**Pull-down kitchen faucet: product brief**

**Who and why**
- For households that cook daily and wash large pots in one sink.
- They want one faucet that mixes with one hand, fills from a high spout and rinses with a head that pulls out.

**What it must do**
- Set flow and temperature with one lever, and keep both settings when released.
- Swing the spout between two bowls and leave it where it is put.
- Pull the head out at least 400 mm. It returns and parks by itself.
- Switch between an aerated stream and a rinsing spray at the head. The choice stays.
- Give at least 25% more water while a control is held, for filling pots, and return to normal on release.
- No control needs more than 22 N.

**Where it must fit**
- One 35 mm hole, in decks up to 55 mm thick.
- Splashback as close as 45 mm behind the hole's centre.
- At most 500 mm high, under a wall cabinet.
- Outlet at least 200 mm above the deck and 200 mm in front of the hole's centre.
- Stop valves with 3/8 inch compression ends, up to 600 mm below the deck. The cabinet floor is at that depth too.

**Water and loads**
- Water from 5 to 70 °C, at up to 8.6 bar.
- Normal flow at most 5.7 L/min at 4.14 bar (water-saving label).
- Drinking water: no leaded metal may touch it (NSF/ANSI/CAN 61 and 372).
- Dirty sink water must not be drawn back into the supply.
- Survives 45 N on the lever's end and 60 N hung on the spout's end.

**Look**
- Bright, mirror-like and easy to wipe.

**Business**
- 40,000 a year.
- Factory cost at most 55 euros, packed with its hoses.

**Design reasoning**

**What the sink and the hand ask for**

- Water at 8.6 bar pushes each 8 mm hose end out with 0.86 × 50 = 43 N.
- The spout's mouth is 217 mm from the column's axis. A load of 60 N there bends the column with 60 × 217 = 13 N m.
- The 22 N limit covers the lever, the head's controls and the pull that frees the head.

**Where the water runs, and what follows**

1. **The column stays dry.** Two supply hoses rise through it to a plastic valve seat. A third takes mixed water down again to the pull-down hose, which climbs through column and spout to the head. Bored waterways in the body would need a pressure-tight, lead-free casting, and the pull-down hose would still need its own way through. Cost decides: a dry body can be ordinary leaded brass, and the spout a plain tube. The price is a third hose and a guide, which carries up to 3 × 43 = 130 N down to the mounting shank.

2. **The lever sits on the side and swings forward only.** On top, the valve would block the hose's way into the spout. On the side, a swing centred on upright would carry the 77 mm lever back by 77 × sin 50° = 59 mm, into a splashback at 45 mm. So upright is cold, and 100° forward is hot. The base ring, 32 mm in radius, is then what stands nearest the wall.

3. **One bend makes the spout.** A 29 × 1 mm brass tube, bent at 108 mm radius, tops out at 454 mm. The bend stops 6.5° short of a half turn, which leans the head outward and adds 12 mm of reach. Under 60 N the tube sees 13,000 / 595 = 22 MPa. The body's spigot, 21 over 17 mm at its keeper groove, sees at most 13,000 / 519 = 25 MPa.

4. **The spout turns on plastic and is held by rubber.** An acetal bush carries it, a guide ring steadies it higher up, and a 3.5 mm O-ring drags so that it stays put. A dog-point screw reaches 1.2 mm into the spigot's groove and stops 0.3 mm short of its floor. It prevents lifting and clamps nothing.

**Mixing with one hand**

5. **Two ceramic discs do the mixing.** Two separate valves would need two handles. A ball valve rubs its rubber seats at every movement. Here a 22° tilt moves the outer disc 2 × 11.5 × sin 11° = 4.4 mm, and swinging the lever turns it from the cold slot to the hot one. Shut, 1.5 mm of lapped land separates chamber and inlets.

6. **Friction keeps the setting.** A rubber port seal, 3.7 mm high in a 3 mm gap, presses the discs together. With 60 N allowed to slide them, the lever takes 60 × 11.3 / 77 = 9 N.

**Bringing the head home**

7. **A magnet holds the head and a weight returns it.** The 0.6 kg weight hangs in the hose's loop and pulls each leg with only 3 N, too little to hold the head firmly as well. A ring magnet in the dock therefore grips the head's steel socket across 1.2 mm. Pulling 450 mm lifts the weight 225 mm, still clear of the hose coupling. At rest its underside is 510 mm below the deck.

**Three flows from one head**

8. **A sliding spool chooses stream or spray.** A rocker moves it 3.3 mm. One O-ring leaves its seat after 0.8 mm and the other enters after 2.5 mm, so the head is never shut off between the two. Seal friction keeps the choice.

9. **Boost is a bypass beside the flow regulator.** A simple valve on a 6 mm bore would face 0.86 × 28 = 24 N from the supply alone, over the limit. So the bypass ends between two equal O-rings on the plunger, and the supply pushes both ways. The spring gives 1.7 N/mm × 5.8 mm = 10 N at rest and 14 N pressed. The regulator passes 4.2 L/min. With one of 5.3 L/min the boost would gain only 21% at 4.14 bar, and 16% on hot or cold alone, which then reaches 6.1 L/min. At 1.25 × 4.2 = 5.25 L/min the rest of the water's path takes at most 4.14 × (5.25 / 6.1)² = 3.1 bar. The 1 bar left drives water at 14 m/s. Past the pressed plunger the bypass is worth about 3 mm², so it adds 0.6 × 3 × 14 = 25 mL/s, or 1.5 L/min, where 1.05 is needed. The price is less everyday flow, and pots may fill a little slower.

**Holding it to the deck**

10. **Two screws do the clamping.** One large nut would need a strong pull on a long wrench behind the bowl. Here the nut is spun up by hand on the M33 × 1.5 shank, and two M5 screws press a 4 mm steel washer upward. At 1 N m each gives 1 / (0.2 × 0.005) = 1,000 N. Over the base's 21 mm inner foot, 2,000 N resists 42 N m, against 13.

**Making 40,000 a year**

- **Body:** brass, gravity die cast round a sand core, with 3 mm column walls; fits and threads are machined.
- **Base ring, hub, dome cover:** die-cast zinc, with draft and thin walls.
- **Lever, mounting nut:** forged brass, parted at mid-thickness.
- **Spout:** mandrel-bent tube, brazed to a turned collar before plating.
- **Shank, cartridge nut, hose ball, ball socket, plunger:** turned from bar. The wetted ones are bronze or stainless steel.
- **Stem:** pressed and sintered stainless steel, with one outline through its thickness.
- **Valve seat, hose guide, cartridge pieces, waterway, boost cap:** moulded in glass-filled PPS, for hot water under lasting load. The carrier is glass-filled nylon.
- **Spool, spray face, dock, bush, guide ring:** moulded acetal.
- **Head shell, rocker, button, screw cap:** moulded ABS, chromed like the column, spout and handle.
- **Rubber:** flat gaskets are die cut; port seal and silicone nozzle mat are compression moulded.
- **Washer and weight:** stamped stainless steel; coated cast iron.
- **Bought:** hoses, ceramic discs, magnet, regulator, check valves, aerator, O-rings, screws and pins.

**Putting it together**

1. Build the greased cartridge. Put the seat in the body's boss, then the cartridge, and clamp both with the nut.
2. Hang three hoses in the guide, push it up the column until the nipples are home, and screw in the shank with thread lock.
3. Fit dome cover, hub, lever, screw and cap.
4. Fit bush, friction ring and guide ring. Lower the spout, with dock and magnet inside, and turn in the keeper screw.
5. Build the head: regulator, check valve, spool and plunger into the waterway; weld the boost cap; add rocker pin, shell, spray face, aerator, rocker and button.
6. Thread the hose through, screw on the head and test with water.
7. At the sink, fit base ring, gaskets, washer, nut and screws, then weight, hose coupling and supplies.

**Check against the brief**

- **Height, outlet, reach:** met; 454 mm, 228 mm and 228 mm.
- **Hole, deck, splashback:** met; 33 mm shank, decks to 64 mm, 32 mm behind centre above the deck. Below it the weight reaches 68 mm back, so against a close wall its hose must be led aside.
- **Supplies and cabinet:** met; hoses reach 683 mm, and the weight hangs to 510 mm.
- **Pull-out:** met, 450 mm. Return and parking are to be tested.
- **Swivel:** met; a full circle where the wall allows. Holding is to be tested.
- **Lever settings:** to be tested.
- **Stream and spray:** both provided; holding the choice is to be tested.
- **Normal flow:** met by the regulator's rating, 4.5 L/min at most.
- **Boost:** not yet shown. The estimate passes 25% at 4.14 bar, on hot or cold alone too, but with a regulator at its 4.5 L/min limit it adds 1.2 L/min where 1.13 is needed. To be tested with such a regulator; if it falls short, the bypass must grow.
- **Control force:** missed by the boost button if its rings run dry, otherwise to be tested. The lever takes about 9 N and undocking an estimated 13 N. The boost button is estimated at 19 N at 4.14 bar and 22 N at 8.6 bar, which leaves no margin. If its rings run dry it may need 25 N and stay 1 mm in until the tap is shut. Before release the plunger therefore needs O-rings that slide easily even when dry and are fit for drinking water, which cost more; push and return must be tested with them ungreased at 8.6 bar. The model does not yet have these O-rings.
- **Loads and pressure:** under 60 N the spout's tube sees 22 MPa against about 75 for annealed brass, and the spigot 25, or 75 if its groove's corners triple that, against 120. The lever's 45 N puts 45 × 77 = 3,500 N mm on stem, pin and plastic holder; their stresses, and those of the pieces under 8.6 bar, are still to be worked out. The whole faucet is to be tested, up to 70 °C.
- **Drinking water:** no leaded brass is wetted; certification is to be tested.
- **Backflow:** two check valves, in the head's inlet and the hose coupling; to be tested.
- **Look:** met on the main surfaces by chrome. A 1 mm line of the white bush shows under the collar, and the spray face is grey plastic.
- **Cost:** not costed; this must be done against the 55 euros before release. The dry leaded body, zinc castings and plated ABS head serve it.

Weak spots still open: at the ends of their tolerances the sliding O-rings fall under 10% squeeze, so cords, grooves and bores must be held closer. The boss has only 1.75 mm of wall outside its M36 thread; its stress under the tightened nut needs a sum. The hose rubs inside the spout; its wear needs a test of repeated pulls.

design.py (build123d, millimetres) builds the pieces and their assembly, and ends with product, the parts list, where each made piece names the folder of its shop programs. Its other words: bodies: what moves as one, the first standing still; joins: how the copies of a body hold; joints: a tree, each at 0 in the pose drawn; after: joints that move first; holds_by: the pair that keeps a setting, or hand, or load; flexible: thin and springy; stops: copies that meet at the end of a range; loops: pins that close a linkage; couples: gears, screws, belts and cables; springs: their two ends; cables: drawn only; order: each copy with the way it comes from, and how far; show: about six seconds of the product at work; stands: false if it is held, hung or bolted down; mounted: what a wall, door or bench holds; comes_out: pulls right out; along: threaded on before the wire is fixed; yearly: how many are made in a year; spec: the ratings, loads, sizes and flows of such a product; turn: leaves its place by turning. Part 1 of 2:

FILE: design.py
"""Pull-down kitchen faucet: ceramic disc mixer, swivel spout, magnetic dock, two-way sprayhead with boost."""
from math import cos, hypot, radians, sin, sqrt, tan

from build123d import *


CUT = Mode.SUBTRACT
UP = (Align.CENTER, Align.CENTER, Align.MIN)
SLIP = 0.1  # play a side between moulded pieces
CORD, GLAND_W, GLAND_DEPTH = 1.5, 2, 1.2  # small O-rings and their grooves
SLIDE_W, SLIDE_DEPTH, PLUNGER_DEPTH = 1.8, 1.25, 1.2  # grooves of the greased rings that a finger slides

# ---- Column. z is the height above the deck.
BASE_D, BASE_GASKET_D, GASKET_T, BASE_FOOT, BASE_EDGE, BASE_TOP, BASE_WALL, BASE_COVE = 64, 63.5, 1.5, 1.2, 6.5, 13.5, 2.4, 4.5
BODY_D, SHOULDER_Z, NECK_D, NECK_TOP, NECK_COVE = 43, 210.5, 31.5, 221.5, 4
BOSS_D, BOSS_BLEND, VALVE_Z = 39.5, 2, 153
BODY_BORE, FOOT_BORE, PILOT_D, FOOT_Z, PILOT_RING, PILOT_ROOT, LOCATOR_D, GASKET_BORE = 37, 29, 38, 8.5, 11, 36, 43, 42
SPIGOT_D, SPIGOT_BORE, SPIGOT_TOP, SPIGOT_ROOT = 24, 17, 263, 21
KEEPER_Z, KEEPER_GROOVE, DRAG_Z, DRAG_GROOVE, DRAG_CORD = 228.2, 3.2, 245, 4.6, 3.5  # set screw and friction ring
GUIDE_Z, GUIDE_H, GUIDE_BORE, LIP_D, BUSH_TOP = 252, 8, 22, 23, 226

# ---- Under the deck: M33x1.5 shank for a 35 mm sink hole in decks to 64 mm
SHANK_D, SHANK_PITCH, SHANK_BORE, SHANK_TOP, SHANK_END, SHANK_NOSE = 33, 1.5, 28, 27, -85, 5
DECK_T, DECK_GASKET_T, WASHER_D, WASHER_BORE, WASHER_T = 38, 2, 58, 34, 4
MOUNT_D, MOUNT_T, MOUNT_EAR, MOUNT_SPAN, MOUNT_Z = 42, 9, 12, 46, -57
MOUNT_SCREW, MOUNT_SCREW_L = 5, 20
SUPPLY_D, SUPPLY_BORE, SUPPLY_END, COUPLING_Z, SPLAY = 8, 6, -683, -185, 30
COMPRESSION_D, COMPRESSION_AF = 14.3, 16  # 3/8 inch compression nut, 9/16-24 UNEF
HOSE_D, PLUG_THREAD, PLUG_L, LOOP_Z = 10, 10, 24, -480
WEIGHT_D, WEIGHT_L, WEIGHT_BORE, WEIGHT_MOUTH = 59, 38, 18, 28
# Push-in hose ends, and the guide that carries them up the column and lines the pull-down hose's way
NIPPLE_BORE, NIPPLE_L, NIPPLE_RING, END_D, END_NECK, END_GAP, END_COLLAR = 4.5, 6.6, 4.3, 9, 6.2, 0.5, 1.5
CHANNEL_X, CHANNEL_D, WEB_T, RAIL_W, RAIL_SPAN, SHELF_T, RAMP_H = -7, 15, 2, 9, 31, 3.5, 15

# ---- Spout
TUBE_D, TUBE_WALL, BEND_R, HEIGHT, HEAD_LEAN, TAIL = 29, 1, 108, 454, 6.5, 13
COLLAR_D, COLLAR_Z, COLLAR_TOP, COLLAR_EDGE = 35.5, 222.5, 235.5, 0.8
TUBE_Z, KEEPER_SEAT, KEEPER_SPOT = 231, 16.8, 6
KEEPER_D, KEEPER_L, KEEPER_HEAD, KEEPER_DOG = 4, 4, (5.5, 2.4), (2.8, 2)  # DIN 922 M4 dog point screw, at the back
TUBE_BORE = TUBE_D - 2 * TUBE_WALL
BEND_Z = HEIGHT - TUBE_D / 2 - BEND_R

# ---- Handle. z runs from the column's axis out along the boss, x toward the upright lever, y forward.
BOSS_END, HUB_D, HUB_Z, HUB_RIM, HUB_CONE, HUB_NECK = 52, 45, 54.5, 66, 74.5, 12.5
BALL_Z, BALL_D, BALL_FLAT, RECESS_D, RECESS_Z = 92, 22, 85.6, 15.5, 86.4
PADDLE_L, PADDLE_W, PADDLE_ROOT, PADDLE_NECK, PADDLE_T, PADDLE_EDGE = 77, 25, 16.5, 11.6, 12, 5.5
NECK_AT, ROOT_AT, TIP_CORNER = 14, 20, 9.5  # along the lever
SWING, TILT = 100, 22  # degrees
HUB_BORE, HUB_WALL, SOCKET_Z, SOCKET_W, TONGUE = 42.6, 1.8, 63.5, 12.4, (11, 7.4, 3.5)
SCREW_D, SCREW_HOLE, SCREW_L, SCREW_Z, CAP_D, CAP_Z, CAP_RING, CAP_ROOT = 4, 4.5, 30, 93.5, 7.6, 97.5, 99, 6
DOME_MOUTH, DOME_SLOTS, DOME_SLOT_W, DOME_SLOT_Z = 28, 4, 5, 63.5  # the cover's mouth and its key slots, under the hub

# ---- Valve seat and cartridge, in the handle's frame
CARTRIDGE_D, BOSS_BORE, NUT_THREAD, NUT_PITCH, NUT_AF, NUT_HEX, NUT_TOP = 33.8, 34, 36, 1.5, 27, 57.5, 62.5
LEDGE_Z, SEAT_Z, SEAT_FLAT, SEAT_WALL, CAST_PLAY = 22, 26, -8.5, 2, 0.5
PORT_R, PORT_D, INLET_D, INLET_DEPTH, INLET_BOSS, DOME_TOP = 7.5, 5.2, 8, 7.2, 11.4, 4.9
PORTS = [(PORT_R, 0), (0, PORT_R), (0, -PORT_R)]  # cold, hot, mixed
INLETS = [(0, 9.8), (8.2, 4.7), (-8.2, 4.7)]  # y and z of their hose sockets
PEGS, PEG_D, PEG_L = [(8.5, 8.5), (8.5, -8.5)], 3, 2.5
SEAL_D, SEAL_BORE, SEAL_H, SEAL_SEAT, SEAL_TIE, BOTTOM_T = 9, 6.4, 3.7, 9.4, (2, 0.8), 2.8
FIXED_Z, MOVING_Z, CARRIER_Z, HOLDER_Z, SLIP_Z, ROOF_Z, NUT_Z, HOUSING_TOP, HOLDER_TOP = 29, 33.5, 38, 41.5, 43.5, 44, 46, 55, 57
HOUSING_BORE, HOUSING_NECK, FIXED_D, MOVING_D, HOLDER_D, BARREL_D = 30.4, 23, 30.1, 25, 24, 19
KEY_ANGLES, KEY_W, KEY_R, KEY_H, BARB_ANGLES, BARB, BARB_Z = (30, 180), 4, 13, 5, (90, 270), 0.5, 27.5
SLOT_R, SLOT_W, SLOT_ANGLES, OUTLET_D, OUTLET_W, CHAMBER_D, POCKET = 7.4, 2.8, (32, -28), 8.6, 6.8, 9, 3.3
MIXED_D, PORT_DEPTH, CHAMBER_TAIL, CHAMBER_TAIL_W = 6, 3, 4.8, 5.4  # the tail keeps the open chamber over the outlet
DRIVE_PEGS = [(0, 8), (0, -8)]
STEM_W, STEM_END, STEM_ARM, TIP_D, PIN_D, PIN_L, LUG_ANGLE, RIB_T = 9, 71.5, 11.5, 4.5, 3, 18, 40, 2.3
PIVOT_Z = BOSS_END
THROW = STEM_ARM * sin(radians(TILT / 2))  # the moving disc travels this far to each side
TIP_Z = PIVOT_Z - STEM_ARM * cos(radians(TILT / 2))

# ---- Sprayhead. z runs up its axis from the spout's mouth, y toward the column.
SEAM, HEAD_D, FLARE_Z, RIM_D, RIM_Z, HEAD_END = -0.8, 29.6, -89, 33, -93, -102
BUTTON_D, BUTTON_Z, BUTTON_TOP = 13, -20.5, 19.5
ROCKER_L, ROCKER_W, ROCKER_Z, ROCKER_TOP, ROCKER_T, ROCK = 47, 13, -57.5, 22.8, 3.5, 8
SKIRT_L, SKIRT_W = 38, 10.6
NOZZLES, NOZZLE_R, NOZZLE_D, NUB_D, NUB_END = 18, 11, 1, 2.2, -103.3
# Dock and ball joint
DOCK_MOUTH, DOCK_BORE, THROAT_D, DOCK_D, DOCK_TOP, DOCK_RIBS, DOCK_GAP, LEDGE_T = 24, 20.4, 13.4, 25.4, 23.6, 13, 0.3, 0.9
LATCH_D, LATCH_Z, LATCH_HOLE = 4.8, 5.2, 5
LATCH_TURN = 20  # degrees from the column toward the handle, so that the drill passes beside the riser
HOSE_THREAD, SOCKET_D, SOCKET_WAIST, SOCKET_AF, SOCKET_BAND, SOCKET_TOP, SOCKET_MOUTH, SOCKET_CONE = 15, 20, 18, 17, 9.5, 15.5, 10.4, 30  # M15x1 pull-down hose thread
MAGNET_D, MAGNET_BORE, MAGNET_T, MAGNET_Z = 25, 16, 5, SOCKET_TOP + DOCK_GAP + LEDGE_T
JOINT_D, JOINT_Z, BARB_D, JOINT_BORE, JOINT_CORD = 13, 11, 7, 5, 2
FERRULE_D, FERRULE_Z, FERRULE_L, PULL, AIM = 12, 18.5, 13, 450, 15
# Inside the head
SHELL_ROOF, SHELL_BORES, FACE_THREAD, FACE_Z, FACE_T, FACE_BORE = -2.8, (24.4, 26), 30, -99.5, 2.2, 27
MAT_D, MAT_BORE, MAT_T, NOTCHES, NOTCH_R, NOTCH = 24.8, 19.4, 0.8, 6, 12.9, (3, 1.2)
INLET_TOP, CHECK_D, CHECK_Z, CHECK_L, DUCT_D, DUCT_Y = 6.2, 10, -7, 11, 4.8, -1.6
REGULATOR_D, REGULATOR_L, REGULATOR_Y, REGULATOR_Z, BYPASS_D, BYPASS_Y, BYPASS_SPAN = 8, 4, -0.9, -12.5, 2, 3.65, 2.8
PLUNGER_D, BOOST_ROOM, PLUNGER_FLOOR, PLUNGER_END, PLUNGER_SEAT, BOOST_STOP, BOOST = 6, 10, -9.3, -0.1, 0.9, 9.5, 2.5  # along the plunger
PLUNGER_RINGS, PLUNGER_COLLAR, NOSE_D, NOSE_L = (8, 2.2), 8, 2.6, 2.6  # at rest the bypass ends between the two rings
SPRING_D, SPRING_WIRE, SPRING_FREE, SPRING_COILS = 7, 0.7, 15, 5
SPOOL_D, PISTON_D, SPOOL_NECK, FLANGE_D, SPOOL_TOP, PISTON_Z = 10.2, 15.2, 7.2, 13, -37, -72
DRY_Z, BELL_Z, BELL_BORE, BELL_RING = -42, -76.5, 22, -95.8
SPRAY_RING, STREAM_RING, BITE, LEAD_IN = -79.8, -87.8, 0.8, (0.35, 0.45)  # one ring leaves the seat before the other enters it
AXLE_D, AXLE_L, AXLE_Y, SKIRT_Y, LEG_T, TOE_Y, TOE_Z, TOE_D, HOOK_W = 2, 14, 9.3, 12, 1.5, -2.7, 8, 7, 3
AERATOR_THREAD, AERATOR_D, AERATOR_Z = 16.5, 15, -91  # M16.5x1 cache aerator
STROKE = 2 * (AXLE_Y - TOE_Y) * sin(radians(ROCK))
TOE_AT = Pos(0, AXLE_Y, ROCKER_Z) * Rot(ROCK, 0, 0) * Pos(0, TOE_Y - AXLE_Y, TOE_Z)
FORK_Z, BORE_END = TOE_AT.position.Z, SPOOL_TOP + STROKE + 0.5
HEEL = (Rot(ROCK, 0, 0) * Pos(0, SKIRT_Y - AXLE_Y, SKIRT_L / 2)).position  # where the rocker's skirt lands, from the axle

BOSS = Plane((0, 0, VALVE_Z), x_dir=(0, 0, 1), z_dir=(1, 0, 0))  # in the body
MOUTH = Pos(0, -BEND_R, BEND_Z) * Rot(-HEAD_LEAN, 0, 0) * Pos(0, -BEND_R, -TAIL)  # in the spout
LATCH = MOUTH * Rot(0, 0, -LATCH_TURN)  # y along the latch hole
DECK = Pos(0, 0, -SUPPLY_END)
VALVE, HEAD = DECK * BOSS.location, DECK * MOUTH
BOOSTER = Pos(0, 0, BUTTON_Z) * Rot(-90, 0, 0)  # z along the plunger, in the head
ALONG_X, ALONG_Y = Plane.YZ, Plane.ZX
HOSE_TOP = VALVE_Z + SEAT_FLAT


def outline(points):
    """A polygon in the sketch; a third number rounds that corner."""
    with BuildSketch(mode=Mode.PRIVATE) as shape:
        Polygon(*[p[:2] for p in points], align=None)
        for x, y, corner in (p for p in points if len(p) == 3):
            fillet(shape.vertices().sort_by_distance((x, y, 0))[0], corner)
    add(shape.sketch)


def turned(profile, plane=Plane.XY, mode=Mode.ADD):
    """Revolves a profile of (radius, z) or (radius, z, corner radius) about the plane's normal."""
    with BuildSketch(Plane(plane.origin, x_dir=plane.x_dir, z_dir=-plane.y_dir)) as half:
        outline(profile)
    return revolve(half.sketch, Axis(plane.origin, plane.z_dir), mode=mode)


def rod(d, z0, z1, plane=Plane.XY, mode=Mode.ADD, at=(0, 0), d1=None):
    """A round bar or hole from z0 to z1 along the plane's normal; d1 is its diameter at z1 if it has draft."""
    return turned([(0, z0), (d / 2, z0), ((d1 or d) / 2, z1), (0, z1)], Plane(plane.location * Pos(*at)), mode)


def drilled(d, mouth, depth, plane=Plane.XY, at=(0, 0)):
    """A blind hole with its 118 degree point; a negative depth goes down the plane's normal."""
    point = depth + 0.3 * d * depth / abs(depth)
    turned([(0, mouth), (d / 2, mouth), (d / 2, mouth + depth), (0, mouth + point)], Plane(plane.location * Pos(*at)), CUT)


def block(x, y, z, mode=Mode.ADD, turn=0):
    """A box between pairs of coordinates, turned about z."""
    with Locations(Rot(0, 0, turn) * Pos(sum(x) / 2, sum(y) / 2, sum(z) / 2)):
        return Box(*(abs(b - a) for a, b in (x, y, z)), mode=mode)


def across(width):
    return -width / 2, width / 2


def groove(d, root, z, width, d1=None):
    """Profile points of a groove, passed from top to bottom."""
    return [(d / 2, z + width / 2), (root / 2, z + width / 2), (root / 2, z - width / 2), ((d1 or d) / 2, z - width / 2)]


def make_ring(d, bore, length):
    with BuildPart() as ring:
        rod(d, 0, length)
        rod(bore, 0, length, mode=CUT)
    return ring.part


def make_o_ring(bore, cord):
    with BuildPart() as ring:
        Torus((bore + cord) / 2, cord / 2)
    return ring.part


def make_screw(d, length, head_d, head_h, key):
    with BuildPart() as screw:
        turned([(0, -length), (0.39 * d, -length), (d / 2, 0.12 * d - length), (d / 2, 0), (0, 0)])
        rod(head_d, 0, head_h)
        with BuildSketch(Plane.XY.offset(head_h)):
            RegularPolygon(key / 2, 6, major_radius=False)
        extrude(amount=-d / 2, mode=CUT)
    return screw.part


def make_set_screw():
    (head_d, head_h), (dog_d, dog_l) = KEEPER_HEAD, KEEPER_DOG
    with BuildPart() as screw:
        rod(head_d, 0, head_h)
        rod(KEEPER_D, -KEEPER_L, 0)
        rod(dog_d, -KEEPER_L - dog_l, -KEEPER_L)
        block(across(head_d), across(0.6), (head_h - 1.4, head_h), CUT)
    return screw.part


def make_pin(d, length):
    with BuildPart() as pin:
        Cylinder(d / 2, length, align=UP)
        chamfer(pin.edges().filter_by(GeomType.CIRCLE), d / 10)
    return pin.part


# ---------------------------------------------------------------- column and mounting
SPIGOT = [(LIP_D / 2 - 0.7, SPIGOT_TOP), (LIP_D / 2, SPIGOT_TOP - 2), *groove(LIP_D, GUIDE_BORE, GUIDE_Z + GUIDE_H / 2, GUIDE_H, SPIGOT_D - 1),
          (SPIGOT_D / 2, GUIDE_Z - 1), *groove(SPIGOT_D, SPIGOT_ROOT, DRAG_Z, DRAG_GROOVE),
          *groove(SPIGOT_D, SPIGOT_ROOT, KEEPER_Z, KEEPER_GROOVE), (SPIGOT_D / 2, NECK_TOP), (NECK_D / 2, NECK_TOP)]
SPIGOT_MOUTH = [(SPIGOT_BORE / 2 + 1, SPIGOT_TOP), (SPIGOT_BORE / 2, SPIGOT_TOP - 2.5)]  # eased for the hose
FOOT = [(BODY_D / 2, BASE_TOP + 0.3), (BODY_D / 2 - 0.3, BASE_TOP), (PILOT_D / 2, BASE_TOP), *groove(PILOT_D, PILOT_ROOT, PILOT_RING, GLAND_W),
        (PILOT_D / 2, FOOT_Z + 0.4), (PILOT_D / 2 - 0.4, FOOT_Z)]
SHANK_TAP, NUT_TAP = SHANK_TOP - 2.5, NUT_Z - 2  # where the body's two threads end


def make_body_outside(top=SPIGOT, foot=FOOT, boss=((BOSS_D / 2, BOSS_END),)):
    with BuildPart() as body:
        turned([(0, top[0][1]), *top, (NECK_D / 2, SHOULDER_Z + 2, NECK_COVE), (BODY_D / 2, SHOULDER_Z, 0.8), *foot, (0, foot[-1][1])])
        turned([(0, 0), (BOSS_D / 2, 0), *boss, (0, boss[-1][1])], BOSS)
        fillet(body.edges().filter_by(GeomType.BSPLINE), BOSS_BLEND)
    return body.part


def make_body_room(prints=0):
    """The hollow that the sand core leaves, with keyways for the hose guide and the window that keys the seat."""
    top_d, wide = SPIGOT_BORE - 2, INLETS[1][0] + INLET_BOSS / 2 + CAST_PLAY
    with BuildPart() as room:
        turned([(0, FOOT_Z - prints), (FOOT_BORE / 2, FOOT_Z - prints), (FOOT_BORE / 2, SHANK_TOP + 3, 2), (BODY_BORE / 2, SHANK_TOP + 9, 3),
                (BODY_BORE / 2, SHOULDER_Z - 4, 3), (NECK_D / 2 - 4, SHOULDER_Z + 1, 3), (top_d / 2, NECK_TOP - 3, 3), (top_d / 2, SPIGOT_TOP + prints),
                (0, SPIGOT_TOP + prints)])
        with BuildSketch(Plane.XY.offset(SHANK_TOP - 1)):
            Circle(RAIL_SPAN / 2 + 0.3)
            Rectangle(RAIL_W + 2 * CAST_PLAY, BODY_D, mode=Mode.INTERSECT)
        extrude(amount=12)
        with BuildSketch(BOSS):
            side = [(SEAT_FLAT - CAST_PLAY, wide, 1), (5, wide, 3), (PORT_R + DOME_TOP + CAST_PLAY, 5, 3)]
            outline(side + [(x, -y, corner) for x, y, corner in side[::-1]])
        extrude(amount=LEDGE_Z + 1)
        rod(BOSS_BORE - 2.6, LEDGE_Z + 1, BOSS_END + prints, BOSS)
    return room.part


def make_body():
    outside, room = make_body_outside(), make_body_room()
    with BuildPart() as body:
        add(outside)
        add(room, mode=CUT)
        turned([(0, SPIGOT_TOP), *SPIGOT_MOUTH, (SPIGOT_BORE / 2, SHOULDER_Z), (0, SHOULDER_Z)], mode=CUT)
        rod(SHANK_D - SHANK_PITCH, FOOT_Z, SHANK_TOP, mode=CUT)
        rod(SHANK_D, FOOT_Z, SHANK_TAP, mode=CUT)
        for d, z in ((BOSS_BORE, LEDGE_Z), (NUT_THREAD - NUT_PITCH, NUT_TAP - 2.5), (NUT_THREAD, NUT_TAP)):
            rod(d, z, BOSS_END, BOSS, CUT)
    return body.part


def make_base_ring():
    """The gasket is stretched over its inner foot, which lands on the deck when the outer foot has squeezed the rubber by a fifth."""
    r, bore, locator = BASE_D / 2, PILOT_D / 2 + SLIP, LOCATOR_D / 2
    with BuildPart() as ring:
        turned([(r, BASE_FOOT), (r - 0.15, BASE_EDGE, 0.6), (BODY_D / 2 + 0.2, BASE_EDGE + 2, BASE_COVE), (BODY_D / 2, BASE_TOP - 0.3),
                (BODY_D / 2 - 0.3, BASE_TOP), (bore + 0.4, BASE_TOP), (bore, BASE_TOP - 0.9), (bore + 0.35, 0), (locator - 0.05, 0),
                (locator + 0.3, BASE_EDGE - 0.5, 1), (r - BASE_WALL - 0.8, BASE_EDGE - 1.8, 1), (r - BASE_WALL - 0.6, BASE_FOOT)])
    return ring.part


def make_base_gasket():
    return make_ring(BASE_GASKET_D, GASKET_BORE, GASKET_T)


def make_deck_gasket():
    return make_ring(WASHER_D, WASHER_BORE, DECK_GASKET_T)


def make_deck_washer():
    return make_ring(WASHER_D, WASHER_BORE, WASHER_T)


SHANK_MOUTH = [(SHANK_BORE / 2, SHANK_TOP - 1), (SHANK_BORE / 2 + 0.4, SHANK_TOP)]
SHANK = [(SHANK_D / 2 - 1.2, SHANK_TOP), (SHANK_D / 2 - 1, SHANK_TOP - 0.2), (SHANK_D / 2 - 1, SHANK_TOP - SHANK_NOSE + 1),
         (SHANK_D / 2, SHANK_TOP - SHANK_NOSE), (SHANK_D / 2, SHANK_END + 1), (SHANK_D / 2 - 1, SHANK_END)]


def make_shank():
    with BuildPart() as shank:
        turned([*SHANK_MOUTH, *SHANK, (SHANK_BORE / 2 + 0.6, SHANK_END), (SHANK_BORE / 2, SHANK_END + 0.6)])
    return shank.part


def make_mounting_nut_blank():
    with BuildPart() as nut:
        with BuildSketch(Plane.XY.offset(MOUNT_T / 2)) as plan:
            Circle(MOUNT_D / 2)
            SlotCenterToCenter(MOUNT_SPAN, MOUNT_EAR)
            fillet([v for v in plan.vertices() if abs(v.X) < MOUNT_D / 2], 3)
        extrude(amount=MOUNT_T / 2, taper=3)
        mirror(about=Plane.XY.offset(MOUNT_T / 2))
    return nut.part


def make_mounting_nut():
    blank = make_mounting_nut_blank()
    with BuildPart() as nut:
        add(blank)
        rod(SHANK_D, 0, MOUNT_T, mode=CUT)
        for x in across(MOUNT_SPAN):
            rod(MOUNT_SCREW, 0, MOUNT_T, mode=CUT, at=(x, 0))
    return nut.part

def make_weight():
    r, half = WEIGHT_D / 2, WEIGHT_L / 2
    with BuildPart() as weight:
        turned([(r, 0), (r - 1.5, half, 5), (WEIGHT_MOUTH / 2, half, 3), (WEIGHT_BORE / 2, 0, 30), (WEIGHT_MOUTH / 2, -half, 3), (r - 1.5, -half, 5)])
    return weight.part


SHELF_TOP = -END_GAP - END_COLLAR  # under the seat

def make_hose(end, splay_at, nut_d, thread):
    """A braided hose that hangs by the collar of its O-ring nipple and ends in a nut."""
    land, ferrule, crimp = INLET_D - 2 * SLIP, SHELF_TOP - SHELF_T - 0.3, -20
    with BuildPart() as hose:
        with BuildLine(Plane.XZ) as path:
            FilletPolyline((0, crimp), (0, splay_at), (SPLAY, splay_at - 50), (SPLAY, end + 10), radius=40)
        with BuildSketch(Plane.XY.offset(crimp)):
            Circle(SUPPLY_D / 2)
            Circle(SUPPLY_BORE / 2, mode=CUT)
        sweep(path=path.line)
        turned([(NIPPLE_BORE / 2, NIPPLE_L), (land / 2 - 0.6, NIPPLE_L), (land / 2, NIPPLE_L - 0.8), *groove(land, INLET_D - 2 * GLAND_DEPTH, NIPPLE_RING, GLAND_W),
                (land / 2, -END_GAP), (END_D / 2, -END_GAP), (END_D / 2, SHELF_TOP), (END_NECK / 2, SHELF_TOP), (END_NECK / 2, ferrule), (END_D / 2, ferrule),
                (END_D / 2, crimp), (NIPPLE_BORE / 2, crimp)])
        with BuildSketch(Plane.XY.offset(end)), Locations((SPLAY, 0)):
            RegularPolygon(nut_d / 2, 6, major_radius=False)
            Circle(SUPPLY_BORE / 2, mode=CUT)
        extrude(amount=14)
        rod(thread, end, end + 9, mode=CUT, at=(SPLAY, 0))
    return hose.part


def make_hose_slots():
    with BuildPart() as slots:
        with BuildSketch(Plane.XY.offset(HOSE_TOP + SHELF_TOP - SHELF_T)):
            for y, x in INLETS:
                SlotCenterPoint((1.5 * x, 1.5 * y), (x, y), END_NECK + SLIP)
        extrude(amount=SHELF_T)
    return slots.part


def make_hose_guide():
    """It stands on the shank. Its rails run in the body's keyways, and its ramp finds the gap between the seat's sockets."""
    r, rail, top, slots = RAIL_SPAN / 2, RAIL_W / 2, HOSE_TOP + SHELF_TOP, make_hose_slots()
    channel, ramp = (CHANNEL_X, 0), INLETS[0][1] - INLET_BOSS / 2 - 0.3
    with BuildPart() as guide:
        with BuildSketch(Plane.XY.offset(SHANK_TOP)):
            with Locations(channel):
                Circle(CHANNEL_D / 2 + WEB_T)
            split(bisect_by=Plane.YZ.offset(-WEB_T))
            side = [(-rail, r), (-rail, r - 2), (-WEB_T, r - 2.1), (-WEB_T, 0), (ramp + 1, 0), (ramp + 1, 1), (0, 1.2), (0, r - 2.1), (rail, r - 2), (rail, r)]
            outline(side)
            outline([(x, -y) for x, y in side[::-1]])
            Circle(r, mode=Mode.INTERSECT)
        extrude(amount=top - SHANK_TOP)
        with BuildPart():
            rod(FOOT_BORE - 0.6, top - SHELF_T, top)
            split(bisect_by=Plane.YZ)
        add(slots, mode=CUT)
        rod(CHANNEL_D, SHANK_TOP, top - SHELF_T, mode=CUT, at=channel)
        rod(CHANNEL_D, top - SHELF_T, top, mode=CUT, at=channel, d1=CHANNEL_D + 2.4)
        for z, thick, width, back in ((top, 2, 4.2, 0), (top + RAMP_H, 0.9, 2, 0.2)):
            with BuildSketch(Plane.XY.offset(z)), Locations((ramp - back - thick / 2, 0)):
                Rectangle(thick, width)
        loft()
    return guide.part


def make_hose_plug():
    with BuildPart() as plug:
        turned([(SUPPLY_BORE / 2, 7), (PLUG_THREAD / 2 - 1, 7), (PLUG_THREAD / 2, 6), (PLUG_THREAD / 2, 0), (FERRULE_D / 2, 0, 0.6), (FERRULE_D / 2, -PLUG_L),
                (SUPPLY_BORE / 2, -PLUG_L)])
    return plug.part


# ---------------------------------------------------------------- mixing valve
def make_seat_ports():
    with BuildPart() as ports:
        for port, (_, z) in zip(PORTS, INLETS):
            rod(PORT_D + 0.2, SEAT_Z, z - 2.5, at=port, d1=PORT_D - 0.25)
        for peg in PEGS:
            rod(PEG_D + 2 * SLIP, SEAT_Z - PEG_L - 0.3, SEAT_Z, at=peg)
    return ports.part


FLANGE_OD, FLANGE_EDGE = BOSS_BORE - SLIP, LEDGE_Z + 1  # a chamfer leads the seat into the bore and clears its corner
SOCKETS = [Plane(ALONG_X.location * Pos(*inlet)) for inlet in INLETS]
GATE_FLAT = FLANGE_OD / 2 - 0.6  # keeps the gate mark off the bore
WEB_POCKET = (0, PORT_R - PORT_D / 2 - SEAT_WALL), across(5), (INLETS[0][1] + INLET_BOSS / 2 + 0.2, LEDGE_Z)


def make_seat_sockets():
    floor = SEAT_FLAT + INLET_DEPTH
    with BuildPart() as sockets:
        for socket in SOCKETS:
            turned([(0, SEAT_FLAT), (INLET_D / 2 + 0.4, SEAT_FLAT), (INLET_D / 2 + 0.03, SEAT_FLAT + 1.2), (INLET_D / 2 - 0.03, floor), (0, floor)], socket)
        rod(PORT_D - 0.2, floor, PORT_R, SOCKETS[0], d1=PORT_D - 0.4)
    return sockets.part


def make_valve_seat():
    """Three elbows on a flange; two ribs key it in the body's window."""
    r, boss, tube, rooms = FLANGE_OD / 2, INLET_BOSS / 2, PORT_D / 2 + SEAT_WALL, (make_seat_sockets(), make_seat_ports())
    with BuildPart() as seat:
        turned([(0, LEDGE_Z), (r - 0.3, LEDGE_Z), (r, FLANGE_EDGE), (r, SEAT_Z), (0, SEAT_Z)])
        for port, (_, z), socket in zip(PORTS, INLETS, SOCKETS):
            rod(2 * tube, z, LEDGE_Z, at=port)
            turned([(0, SEAT_FLAT), (boss - 0.1, SEAT_FLAT), (boss, 0), (boss - 0.1 - port[0] / 12, port[0] + DOME_TOP, 4), (0, port[0] + DOME_TOP)], socket)
        with BuildSketch(Plane.XY.offset(INLETS[0][1] + 1)):
            outline([(0, -tube - 0.3), (PORT_R, -tube - 0.1), (PORT_R, tube + 0.1), (0, tube + 0.3)])
        extrude(amount=LEDGE_Z - INLETS[0][1] - 1)
        block(*WEB_POCKET, CUT)
        split(bisect_by=Plane.XZ.offset(-GATE_FLAT))
        with BuildSketch(Plane.XY.offset(INLETS[1][1] + 2)):
            for side in (1, -1):
                outline([(0, side * 9.5), (0, side * 11.6), (SEAT_FLAT, side * 11.5), (SEAT_FLAT, side * 9.6)][::side])
        extrude(amount=LEDGE_Z - INLETS[1][1] - 2)
        for room in rooms:
            add(room, mode=CUT)
    return seat.part


SEAL_Z = (SEAT_Z + FIXED_Z - SEAL_H) / 2
TIE_Z = (SEAT_Z + FIXED_Z) / 2


def ties(width, z0, z1, mode=Mode.ADD):
    """Bars from the cold port to the other two."""
    with BuildSketch(Plane.XY.offset(z0)) as bars:
        for x, y in PORTS[1:]:
            SlotCenterPoint(((x + PORT_R) / 2, y / 2), (x, y), width)
    extrude(bars.sketch, amount=z1 - z0, mode=mode)


def make_cartridge_bottom():
    r, top = HOUSING_BORE / 2 - 1.5 * SLIP, SEAT_Z + BOTTOM_T
    with BuildPart() as bottom:
        rod(2 * r, SEAT_Z, top)
        for angle in KEY_ANGLES:
            block((KEY_R, CARTRIDGE_D / 2 - 0.4), across(KEY_W), (SEAT_Z, SEAT_Z + KEY_H), turn=angle)
        for angle in BARB_ANGLES:
            with BuildSketch(Plane.XZ.rotated((0, 0, angle))):
                Polygon((r - 1, BARB_Z), (HOUSING_BORE / 2 + BARB, BARB_Z), (HOUSING_BORE / 2 + BARB, BARB_Z + 0.5), (r - 0.2, top), (r - 1, top), align=None)
            extrude(amount=KEY_W / 2, both=True)
        for peg in PEGS:
            rod(PEG_D, SEAT_Z - PEG_L, SEAT_Z, at=peg)
        for port in PORTS:
            rod(SEAL_SEAT, SEAT_Z, top, mode=CUT, at=port)
        ties(SEAL_TIE[0] + 2 * SLIP, TIE_Z, top, CUT)
    return bottom.part


def make_port_seal():
    """Three thin sleeves, 70 Shore A, whose ties keep them in the bottom. Drawn at its free height: seat and fixed disc squeeze it by a fifth."""
    with BuildPart() as seal:
        ties(SEAL_TIE[0], TIE_Z, TIE_Z + SEAL_TIE[1])
        for port in PORTS:
            rod(SEAL_D, SEAL_Z, SEAL_Z + SEAL_H, at=port)
            rod(SEAL_BORE, SEAL_Z, SEAL_Z + SEAL_H, mode=CUT, at=port)
    return seal.part


def make_fixed_disc():
    with BuildPart() as disc:
        rod(FIXED_D, FIXED_Z, MOVING_Z)
        with BuildSketch(Plane.XY.offset(MOVING_Z)):
            for start in (SLOT_ANGLES[1], SWING - SLOT_ANGLES[0]):  # cold, hot
                with BuildLine(mode=Mode.PRIVATE) as arc:
                    CenterArc((0, 0), SLOT_R, start, SLOT_ANGLES[0] - SLOT_ANGLES[1])
                SlotArc(arc.edge(), SLOT_W)
            Circle(OUTLET_D / 2)
            SlotCenterPoint((0, (OUTLET_W - SLOT_W) / 4 - SLOT_R / 2), (0, 0), OUTLET_W)
        extrude(amount=-POCKET, mode=CUT)
        with BuildSketch(Plane.XY.offset(FIXED_Z)):
            with Locations(*PORTS[:2]):
                Circle(PORT_D / 2)
            Circle(SLOT_R - SLOT_W / 2, mode=CUT)  # the inlets keep the land's full width from the outlet
            with Locations(PORTS[2]):
                Circle(MIXED_D / 2)
        extrude(amount=PORT_DEPTH, mode=CUT)
        for angle in KEY_ANGLES:
            block((KEY_R - SLIP, FIXED_D), across(KEY_W + 2 * SLIP), (FIXED_Z, MOVING_Z), CUT, angle)
    return disc.part


def make_moving_disc():
    with BuildPart() as disc:
        rod(MOVING_D, MOVING_Z, CARRIER_Z)
        with BuildSketch(Plane.XY.offset(MOVING_Z)), Locations((THROW, 0)):
            Circle(CHAMBER_D / 2)
            SlotCenterPoint((-CHAMBER_TAIL / 2, 0), (0, 0), CHAMBER_TAIL_W)
        extrude(amount=POCKET, mode=CUT)
        for peg in DRIVE_PEGS:
            rod(PEG_D + 2 * SLIP, CARRIER_Z - PEG_L - 0.3, CARRIER_Z, mode=CUT, at=peg)
    return disc.part


def make_carrier():
    gap = TIP_D + SLIP
    with BuildPart() as carrier:
        rod(HOLDER_D, CARRIER_Z, HOLDER_Z, d1=HOLDER_D - 0.2)
        block(across(gap + 2 * RIB_T), across(STEM_W), (HOLDER_Z, HOLDER_Z + PEG_L))
        with BuildSketch(Plane.XY.offset(HOLDER_Z + PEG_L)):
            RectangleRounded(gap + SLIP, STEM_W + 2.6, 1.2)
        extrude(amount=CARRIER_Z - HOLDER_Z - PEG_L, taper=0.6, mode=CUT)
        for peg in DRIVE_PEGS:
            rod(PEG_D, CARRIER_Z - PEG_L, CARRIER_Z, at=peg)
    return carrier.part


def sectors(r0, r1, z0, z1, start):
    """Two opposite lugs or ribs of the swing's stop."""
    for angle in (start, start + 180):
        with BuildSketch(Plane.XZ.rotated((0, 0, angle))) as lug:
            Polygon((r0, z0), (r1, z0), (r1, z1), (r0, z1), align=None)
        revolve(lug.sketch, Axis.Z, LUG_ANGLE)


PIN_SEAT, WAIST_Z = PIN_D + SLIP, PIVOT_Z - 1  # the holder's slot is narrowest at WAIST_Z


def make_pivot_holder():
    room, half, side = THROW + TIP_D / 2 + RIB_T + 0.5, STEM_W / 2 + 0.7, STEM_W / 2 + SLIP
    leant = STEM_W / 2 / cos(radians(TILT)) + (HOLDER_TOP - PIVOT_Z) * tan(radians(TILT)) + 0.6
    with BuildPart() as holder:
        rod(HOLDER_D, HOLDER_Z, SLIP_Z)
        rod(BARREL_D, SLIP_Z, HOLDER_TOP, d1=BARREL_D - 0.25)
        sectors(HOLDER_D / 2 - 1, HOUSING_BORE / 2 - 0.6, HOLDER_Z, SLIP_Z, 90 - LUG_ANGLE / 2)
        for z, back, front, draft in ((HOLDER_Z, room, room, 0), (ROOF_Z + 0.3, room - 0.05, room - 0.05, 0.03), (ROOF_Z + 1.5, half + 0.1, half + 0.1, 0.04),
                                      (WAIST_Z, half, half, 0.09), (HOLDER_TOP, leant, half + 0.1, 0.03)):
            with BuildSketch(Plane.XY.offset(z)), Locations(((front - back) / 2, 0)):
                RectangleRounded(back + front, 2 * (side + 0.09 - draft), 0.5)
        loft(ruled=True, mode=CUT)
        rod(PIN_SEAT, *across(HOLDER_D), ALONG_Y, CUT, (PIVOT_Z, 0))
    return holder.part


def make_stem_blank():
    """Its two shoulders land on the holder's top, shut and fully open."""
    shoulder, reach, shut = HOLDER_TOP - PIVOT_Z, BARREL_D / 2, sqrt(BARREL_D ** 2 - STEM_W ** 2) / 2 - SLIP  # shut, they pass the housing's neck
    with BuildPart() as stem:
        with BuildSketch(Plane.XZ):
            with Locations((0, PIVOT_Z)):
                Rectangle(STEM_W, STEM_END - PIVOT_Z, align=(Align.CENTER, Align.MIN))
                Circle(STEM_W / 2)
                outline([(0, shoulder), (shut, shoulder), (shut, shoulder + 2.5, 1), (STEM_W / 2, shoulder + 5.5), (0, shoulder + 5.5)])
            with Locations(Pos(0, PIVOT_Z) * Rot(0, 0, -TILT)):
                outline([(-reach, shoulder), (-STEM_W / 2, shoulder), (-STEM_W / 2, shoulder + 5.5), (-reach, shoulder + 2, 1)])
            with Locations(Pos(0, PIVOT_Z) * Rot(0, 0, -TILT / 2)):
                Polygon((-4, -1), (-1.5, 4 - STEM_ARM), (-1.5, -STEM_ARM), (1.5, -STEM_ARM), (1.5, 4 - STEM_ARM), (4, -1), align=None)
                with Locations((0, -STEM_ARM)):
                    Circle(TIP_D / 2)
                with Locations((0, -STEM_ARM - TIP_D / 2)):
                    Rectangle(TIP_D, 1, mode=CUT)
        extrude(amount=STEM_W / 2, both=True)
    return stem.part


STEM_TAP = STEM_END - SCREW_Z + SCREW_L + 1.5


def make_stem():
    blank = make_stem_blank()
    with BuildPart() as stem:
        add(blank)
        rod(PIN_D + 0.05, *across(STEM_W), ALONG_Y, CUT, (PIVOT_Z, 0))
        drilled(SCREW_D - 0.7, STEM_END, -STEM_TAP - 2)
        rod(SCREW_D, STEM_END - STEM_TAP, STEM_END, mode=CUT)
    return stem.part


BARB_WINDOW = across(KEY_W + 0.6), (BARB_Z - SLIP, FIXED_Z + 0.2)
TAB_W, TAB_L, TAB_SLIT = 7, 14.5, 1.5  # each window lies in a tab that springs over its barb


def make_tab_slits():
    with BuildPart() as slits:
        with BuildSketch(ALONG_Y.offset(KEY_R)), Locations(*[(SEAT_Z, x) for x in across(TAB_W + TAB_SLIT)]):
            SlotOverall(2 * TAB_L, TAB_SLIT)
        extrude(amount=CARTRIDGE_D)
        split(bisect_by=Plane.XY.offset(SEAT_Z))
    return slits.part


def make_cartridge_housing():
    r, bore, neck, slits = CARTRIDGE_D / 2, HOUSING_BORE / 2, BARREL_D / 2 + SLIP, make_tab_slits()
    with BuildPart() as housing:
        turned([(r, SEAT_Z), (r - 0.2, NUT_Z, 0.5), (HOUSING_NECK / 2, NUT_Z), (HOUSING_NECK / 2 - 0.15, HOUSING_TOP), (neck - 0.1, HOUSING_TOP),
                (neck + 0.02, ROOF_Z), (bore - 0.2, ROOF_Z), (bore, SEAT_Z)])
        sectors(HOLDER_D / 2 + 0.3, bore, HOLDER_Z + 0.3, ROOF_Z, 90 - 1.5 * LUG_ANGLE)
        for angle in KEY_ANGLES:
            block((KEY_R, r + 1), across(KEY_W + 2 * SLIP), (SEAT_Z, SEAT_Z + KEY_H + 0.3), CUT, angle)
        for angle in BARB_ANGLES:
            block((KEY_R, r + 1), *BARB_WINDOW, CUT, angle)
            add(Rot(0, 0, angle - 90) * slits, mode=CUT)
    return housing.part


NUT_BORE, NUT_MOUTH = HOUSING_NECK + 0.4, 24.6
NUT_RELIEF = [(NUT_MOUTH / 2, NUT_TOP), (NUT_MOUTH / 2, NUT_HEX + 1), (NUT_BORE / 2, NUT_HEX)]  # clears the tilted hub's socket
NUT = [(NUT_AF / 2 - 0.3, NUT_TOP), (NUT_THREAD / 2 - 2, NUT_TOP - 1.6), (NUT_THREAD / 2 - 2, NUT_HEX), (NUT_THREAD / 2 - 1, NUT_HEX),
       (NUT_THREAD / 2, NUT_HEX - 1), (NUT_THREAD / 2, NUT_Z + 1), (NUT_THREAD / 2 - 1, NUT_Z)]


def make_cartridge_nut():
    with BuildPart() as nut:
        turned([*NUT_RELIEF[::-1], *NUT, (NUT_BORE / 2, NUT_Z)])
        with BuildSketch(Plane.XY.offset(NUT_HEX)):
            Circle(NUT_THREAD / 2)
            RegularPolygon(NUT_AF / 2, 6, major_radius=False, mode=CUT)
        extrude(amount=NUT_TOP - NUT_HEX, mode=CUT)
    return nut.part


COVER_TAP, COVER_BORE = NUT_HEX, NUT_HEX + 2.3


def make_dome_cover(threaded=True):
    """A ring key tightens it onto the boss, to 2 N m, by the slots in its mouth."""
    with BuildPart() as cover:
        with Locations((0, 0, PIVOT_Z)):
            Sphere(BOSS_D / 2, arc_size1=0, align=UP)
        turned([(0, BOSS_END), (NUT_THREAD / 2 - 1.1, BOSS_END), (NUT_THREAD / 2 - 1.3, COVER_BORE), (NUT_THREAD / 2 - 2.1, NUT_TOP - 0.8),
                (DOME_MOUTH / 2, DOME_SLOT_Z), (DOME_MOUTH / 2 + 0.3, PIVOT_Z + BOSS_D / 2), (0, PIVOT_Z + BOSS_D / 2)], mode=CUT)
        with BuildSketch(Plane.XY.offset(DOME_SLOT_Z)), PolarLocations(DOME_MOUTH / 2, DOME_SLOTS, 45):
            Rectangle(BOSS_D - DOME_MOUTH, DOME_SLOT_W)
        extrude(amount=DOME_SLOT_W, taper=-3, mode=CUT)
        if threaded:
            rod(NUT_THREAD - NUT_PITCH, BOSS_END, COVER_BORE, mode=CUT)
            rod(NUT_THREAD, BOSS_END, COVER_TAP, mode=CUT)
    return cover.part


# ---------------------------------------------------------------- handle
def make_hub():
    r, bore, neck = HUB_D / 2, HUB_BORE / 2, HUB_NECK / 2
    with BuildPart() as hub:
        turned([(r, HUB_Z), (r - 0.2, HUB_RIM - 0.4, 1), (neck + 0.15, HUB_CONE + 0.4, 1.5), (neck, RECESS_Z), (0, RECESS_Z), (0, HUB_CONE - HUB_WALL),
                (neck, HUB_CONE - HUB_WALL), (bore - 0.35, HUB_RIM - HUB_WALL, 1), (bore, HUB_Z)])
        with BuildSketch(Plane.XY.offset(SOCKET_Z)):
            RectangleRounded(SOCKET_W - 0.6, SOCKET_W - 0.6, 2)
        extrude(amount=HUB_CONE - 1 - SOCKET_Z, taper=-2)
        with BuildSketch(Plane.XY.offset(RECESS_Z)):
            SlotOverall(*TONGUE[:2])
        extrude(amount=TONGUE[2], taper=1)
        with BuildSketch(Plane.XY.offset(SOCKET_Z)):
            Rectangle(STEM_W + 0.2, STEM_W + 0.2)
        extrude(amount=STEM_END - SOCKET_Z, taper=0.6, mode=CUT)
        rod(SCREW_HOLE + 0.8, STEM_END, RECESS_Z + TONGUE[2], mode=CUT, d1=SCREW_HOLE)
    return hub.part


def make_lever_blank():
    with BuildPart() as lever:
        with BuildSketch(Plane.XY.offset(BALL_Z)):
            side = [(0, BALL_D / 2 - 2.5), (NECK_AT, PADDLE_NECK / 2, 6), (ROOT_AT, PADDLE_ROOT / 2, 8), (PADDLE_L, PADDLE_W / 2, TIP_CORNER)]
            outline(side + [(x, -y, *corner) for x, y, *corner in side[::-1]])
        extrude(amount=PADDLE_T / 2, both=True)
        fillet(lever.edges().filter_by(Axis.Z, reverse=True).filter_by(lambda e: e.center().X > 0), PADDLE_EDGE)
        with Locations((0, 0, BALL_Z)):
            Sphere(BALL_D / 2, rotation=(0, 0, 180))
    return lever.part


POCKET_SIZE = (TONGUE[0] + SLIP, TONGUE[1] + SLIP, TONGUE[2] + 0.5)


def make_lever():
    blank = make_lever_blank()
    with BuildPart() as lever:
        add(blank)
        rod(BALL_D - 2, BALL_Z - BALL_D, BALL_FLAT, mode=CUT)
        rod(RECESS_D, BALL_FLAT, RECESS_Z, mode=CUT)
        with BuildSketch(Plane.XY.offset(RECESS_Z)):
            SlotOverall(*POCKET_SIZE[:2])
        extrude(amount=POCKET_SIZE[2], mode=CUT)
        rod(SCREW_HOLE, RECESS_Z, SCREW_Z, mode=CUT)
        rod(CAP_D, SCREW_Z, BALL_Z + BALL_D, mode=CUT)
    return lever.part


PRY_W, PRY_Z = 2.4, CAP_RING + 1.4  # an undercut notch for a blade


def make_screw_cap():
    land, top = CAP_D - 2 * SLIP, BALL_Z + BALL_D
    with BuildPart() as cap:
        turned([(0, top), (land / 2, top), *groove(land, CAP_ROOT, CAP_RING, 1.4), (land / 2, CAP_Z), (0, CAP_Z)])
        block((-CAP_D, 0.9 - land / 2), across(PRY_W), (PRY_Z, top), CUT)
        block((-CAP_D, 1.9 - land / 2), across(PRY_W), (PRY_Z, PRY_Z + 1.2), CUT)
        with Locations((0, 0, BALL_Z)):
            Sphere(BALL_D / 2, mode=Mode.INTERSECT)
    return cap.part


# ---------------------------------------------------------------- spout and dock
LATCH_HOLE_Z = LATCH_Z - (LATCH_HOLE - LATCH_D) / 4

def make_spout():
    """The tube is bent long, and its mouth is sawn square and sized on a plug; it is made to length here"""
    with BuildPart() as spout:
        with BuildLine(Plane.YZ) as path:
            riser = Line((0, TUBE_Z), (0, BEND_Z))
            bend = JernArc(riser @ 1, (0, 1), BEND_R, 180 - HEAD_LEAN)
            Line(bend @ 1, bend @ 1 + (bend % 1) * TAIL)
        with BuildSketch(Plane.XY.offset(TUBE_Z)):
            Circle(TUBE_D / 2)
            Circle(TUBE_BORE / 2, mode=CUT)
        sweep(path=path.line)
        rod(LATCH_HOLE, 0, TUBE_D, Plane(LATCH * ALONG_Y.location), CUT, (LATCH_HOLE_Z, 0))
    return spout.part

COLLAR = [(COLLAR_D / 2, COLLAR_TOP, COLLAR_EDGE), (COLLAR_D / 2, COLLAR_Z, COLLAR_EDGE)]
COLLAR_BORE = [(TUBE_D / 2 + 0.45, COLLAR_TOP), (TUBE_D / 2 + 0.05, COLLAR_TOP - 0.4), (TUBE_D / 2 + 0.05, TUBE_Z), (TUBE_BORE / 2, TUBE_Z),
               (TUBE_BORE / 2, COLLAR_Z + 1.5), (TUBE_BORE / 2 + 0.6, COLLAR_Z)]


def make_collar():
    with BuildPart() as collar:
        turned(COLLAR + COLLAR_BORE[::-1])
        rod(KEEPER_D, 0, COLLAR_D, ALONG_Y, CUT, (KEEPER_Z, 0))
        rod(KEEPER_SPOT, KEEPER_SEAT, COLLAR_D, ALONG_Y, CUT, (KEEPER_Z, 0))
    return collar.part


def make_thrust_bush():
    r, bore = TUBE_BORE / 2 - 0.05, SPIGOT_D / 2 + SLIP
    with BuildPart() as bush:
        turned([(bore + 0.05, NECK_TOP), (NECK_D / 2, NECK_TOP), (NECK_D / 2, COLLAR_Z), (r, COLLAR_Z), (r - 0.04, BUSH_TOP), (bore, BUSH_TOP)])
    return bush.part


def make_guide_ring():
    r, bore = TUBE_BORE / 2 - SLIP, GUIDE_BORE / 2
    with BuildPart() as ring:
        turned([(bore + 0.08, GUIDE_Z), (r, GUIDE_Z), (r - 0.08, GUIDE_Z + GUIDE_H - 1), (r - 0.6, GUIDE_Z + GUIDE_H - SLIP), (bore, GUIDE_Z + GUIDE_H - SLIP)])
        block((0, TUBE_D), across(2), (GUIDE_Z, GUIDE_Z + GUIDE_H), CUT)
    return ring.part


LATCH_SLOT, LATCH_END = LATCH_D + 2.4, LATCH_Z - LATCH_D / 2 - 1.2
THROAT_Z = MAGNET_Z + 0.5
DOCK_ROOM = [(THROAT_D / 2, THROAT_Z), (THROAT_D / 2 + 0.05, MAGNET_Z - LEDGE_T, 1), (DOCK_BORE / 2, MAGNET_Z - LEDGE_T), (DOCK_BORE / 2 + 0.05, SOCKET_BAND + 3),
             (DOCK_MOUTH / 2, SEAM)]


def make_dock():
    """A funnel for the socket and a rounded throat for the hose; the magnet lies outside both, between a ledge and a barb."""
    r, sleeve, barb = DOCK_D / 2, MAGNET_BORE / 2 - 0.05, MAGNET_Z + MAGNET_T
    crest, tip, latch = TUBE_BORE / 2 + 0.08, TUBE_D / 2 - 0.2, TUBE_BORE / 2 + 0.6
    with BuildPart() as dock:
        turned([*DOCK_ROOM, (tip, SEAM), (tip, 0), (r + 0.6, 0), (r, MAGNET_Z), (sleeve, MAGNET_Z), (sleeve, barb), (sleeve + 0.35, barb + 0.2), (sleeve + 0.35, barb + 0.6),
                (sleeve - 0.1, DOCK_TOP), (THROAT_D / 2 + 0.05, DOCK_TOP, 0.9)])
        with PolarLocations(crest - 0.7, 6):  # crush ribs, which take up the play
            Cone(0.7, 0.6, DOCK_RIBS - 2, align=UP)
        with Locations((0, 0, DOCK_RIBS - 2)), PolarLocations(crest - 0.7, 6):
            Cone(0.6, 0.1, 2, align=UP)
        block(across(1.2), across(TUBE_D), (THROAT_Z, DOCK_TOP), CUT)  # lets the barb close for the magnet
        with BuildSketch(ALONG_Y), Locations((LATCH_END, 0)):  # frees the latch, which points at the mouth: the pull drives it deeper
            Rectangle(DOCK_RIBS - LATCH_END, LATCH_SLOT, align=(Align.MIN, Align.CENTER))
            with Locations((1, 0)):
                Rectangle(DOCK_RIBS, LATCH_SLOT - 2, align=(Align.MIN, Align.CENTER), mode=CUT)
        extrude(amount=TUBE_D, mode=CUT)
        with BuildPart():
            rod(LATCH_D, r - 0.5, latch, ALONG_Y, at=(LATCH_Z, 0))
            split(bisect_by=Plane((0, latch, LATCH_Z), z_dir=(0, -cos(radians(30)), -sin(radians(30)))))
    return dock.part


JOINT_END = JOINT_Z - sqrt(JOINT_D ** 2 - (JOINT_BORE + 1) ** 2) / 2
JOINT_TOP = FERRULE_Z + FERRULE_L
BALL_STEM = [(BARB_D / 2 - under, JOINT_TOP - 3.7 * k - down) for k in range(3) for under, down in ((0.3, 0), (0, 2.3), (0, 3))]  # three barbs


def make_hose_ball():
    with BuildPart() as ball:
        with Locations((0, 0, JOINT_Z)):
            Sphere(JOINT_D / 2)
        turned([(0, JOINT_TOP), *BALL_STEM, (BARB_D / 2, JOINT_Z), (0, JOINT_Z)])
        rod(JOINT_BORE, 0, JOINT_TOP, mode=CUT)
        rod(JOINT_D, 0, JOINT_END, mode=CUT)
    return ball.part


def make_ferrule():
    with BuildPart() as ferrule:
        turned([(BARB_D / 2, FERRULE_Z), (FERRULE_D / 2, FERRULE_Z, 1), (FERRULE_D / 2, JOINT_TOP - 2), (HOSE_D / 2 + 0.3, JOINT_TOP), (HOSE_D / 2, JOINT_TOP),
                (HOSE_D / 2, FERRULE_Z + 1.5), (BARB_D / 2, FERRULE_Z + 1.5)])
    return ferrule.part


def on_cone(r):
    """The point at radius r of the socket's cone, which touches the ball."""
    return r, JOINT_Z + (JOINT_D / 2 / cos(radians(SOCKET_CONE)) - r) / tan(radians(SOCKET_CONE))


SOCKET = [(SOCKET_WAIST / 2 - 0.2, SEAM), (SOCKET_WAIST / 2, SEAM + 0.2), (SOCKET_WAIST / 2, SOCKET_BAND - 2.5), (SOCKET_D / 2, SOCKET_BAND),
          (SOCKET_D / 2, SOCKET_TOP - 1), (SOCKET_D / 2 - 0.5, SOCKET_TOP)]
SOCKET_ENTRY = [(HOSE_THREAD / 2 + 0.1, SEAM), (HOSE_THREAD / 2 - 0.5, SEAM + 0.6)]
SOCKET_BORE = [on_cone(HOSE_THREAD / 2 - 0.5), on_cone(SOCKET_MOUTH / 2), (SOCKET_MOUTH / 2, SOCKET_TOP)]
SOCKET_TAP = INLET_TOP  # the thread ends under the ball's O-ring
INLET_NOSE, SOCKET_FLATS = SOCKET_TAP - 1.5, SOCKET_BAND - 1
RELIEF_D, RUN_OUT = HOSE_THREAD - 1.4, SEAM + 2  # the groove that the waterway's thread runs out in


def make_ball_socket():
    """It is tightened by its flats, to 2 N m, onto the waterway's own shoulder."""
    with BuildPart() as socket:
        turned([*SOCKET, *SOCKET_BORE[::-1], *SOCKET_ENTRY[::-1]])
        rod(HOSE_THREAD, SEAM, SOCKET_TAP, mode=CUT)
        for turn in (0, 180):
            block((SOCKET_AF / 2, SOCKET_D), across(SOCKET_D), (SOCKET_FLATS, SOCKET_TOP), CUT, turn)
    return socket.part


# ---------------------------------------------------------------- sprayhead
SHELL_ROOM = [(SOCKET_WAIST / 2 + 0.15, SEAM), (SOCKET_WAIST / 2 + 0.2, SHELL_ROOF), (SHELL_BORES[0] / 2, SHELL_ROOF), (SHELL_BORES[1] / 2, RIM_Z + 2),
              (FACE_THREAD / 2 - 0.6, RIM_Z), (FACE_THREAD / 2 - 0.5, HEAD_END)]
SHELL_TAP = RIM_Z - 1.6
KEY_Y, KEY_END, KEY_T, KEY_SPAN = -9.5, SHELL_ROOF - 2.5, 2, 6  # two ribs key the waterway against the socket's torque


def make_head_shell(threaded=True):
    with BuildPart() as shell:
        turned([*SHELL_ROOM, (RIM_D / 2, HEAD_END, 0.5), (RIM_D / 2, RIM_Z), (HEAD_D / 2, FLARE_Z - 2, 5), (TUBE_D / 2, SEAM, 0.4)])
        for x in across(KEY_SPAN):
            block((x - KEY_T / 2, x + KEY_T / 2), (-SHELL_BORES[0] / 2 - 0.5, KEY_Y), (KEY_END, SHELL_ROOF))
        with BuildSketch(ALONG_Y.offset(SKIRT_Y - 3)):
            with Locations((BUTTON_Z, 0)):
                Circle(BUTTON_D / 2 + 0.45)  # clears the button's gate mark
            with Locations((ROCKER_Z, 0)):
                SlotOverall(SKIRT_L + 3, SKIRT_W + 0.4)
        extrude(amount=8, taper=-1, mode=CUT)
        if threaded:
            rod(FACE_THREAD, HEAD_END, SHELL_TAP, mode=CUT)
    return shell.part
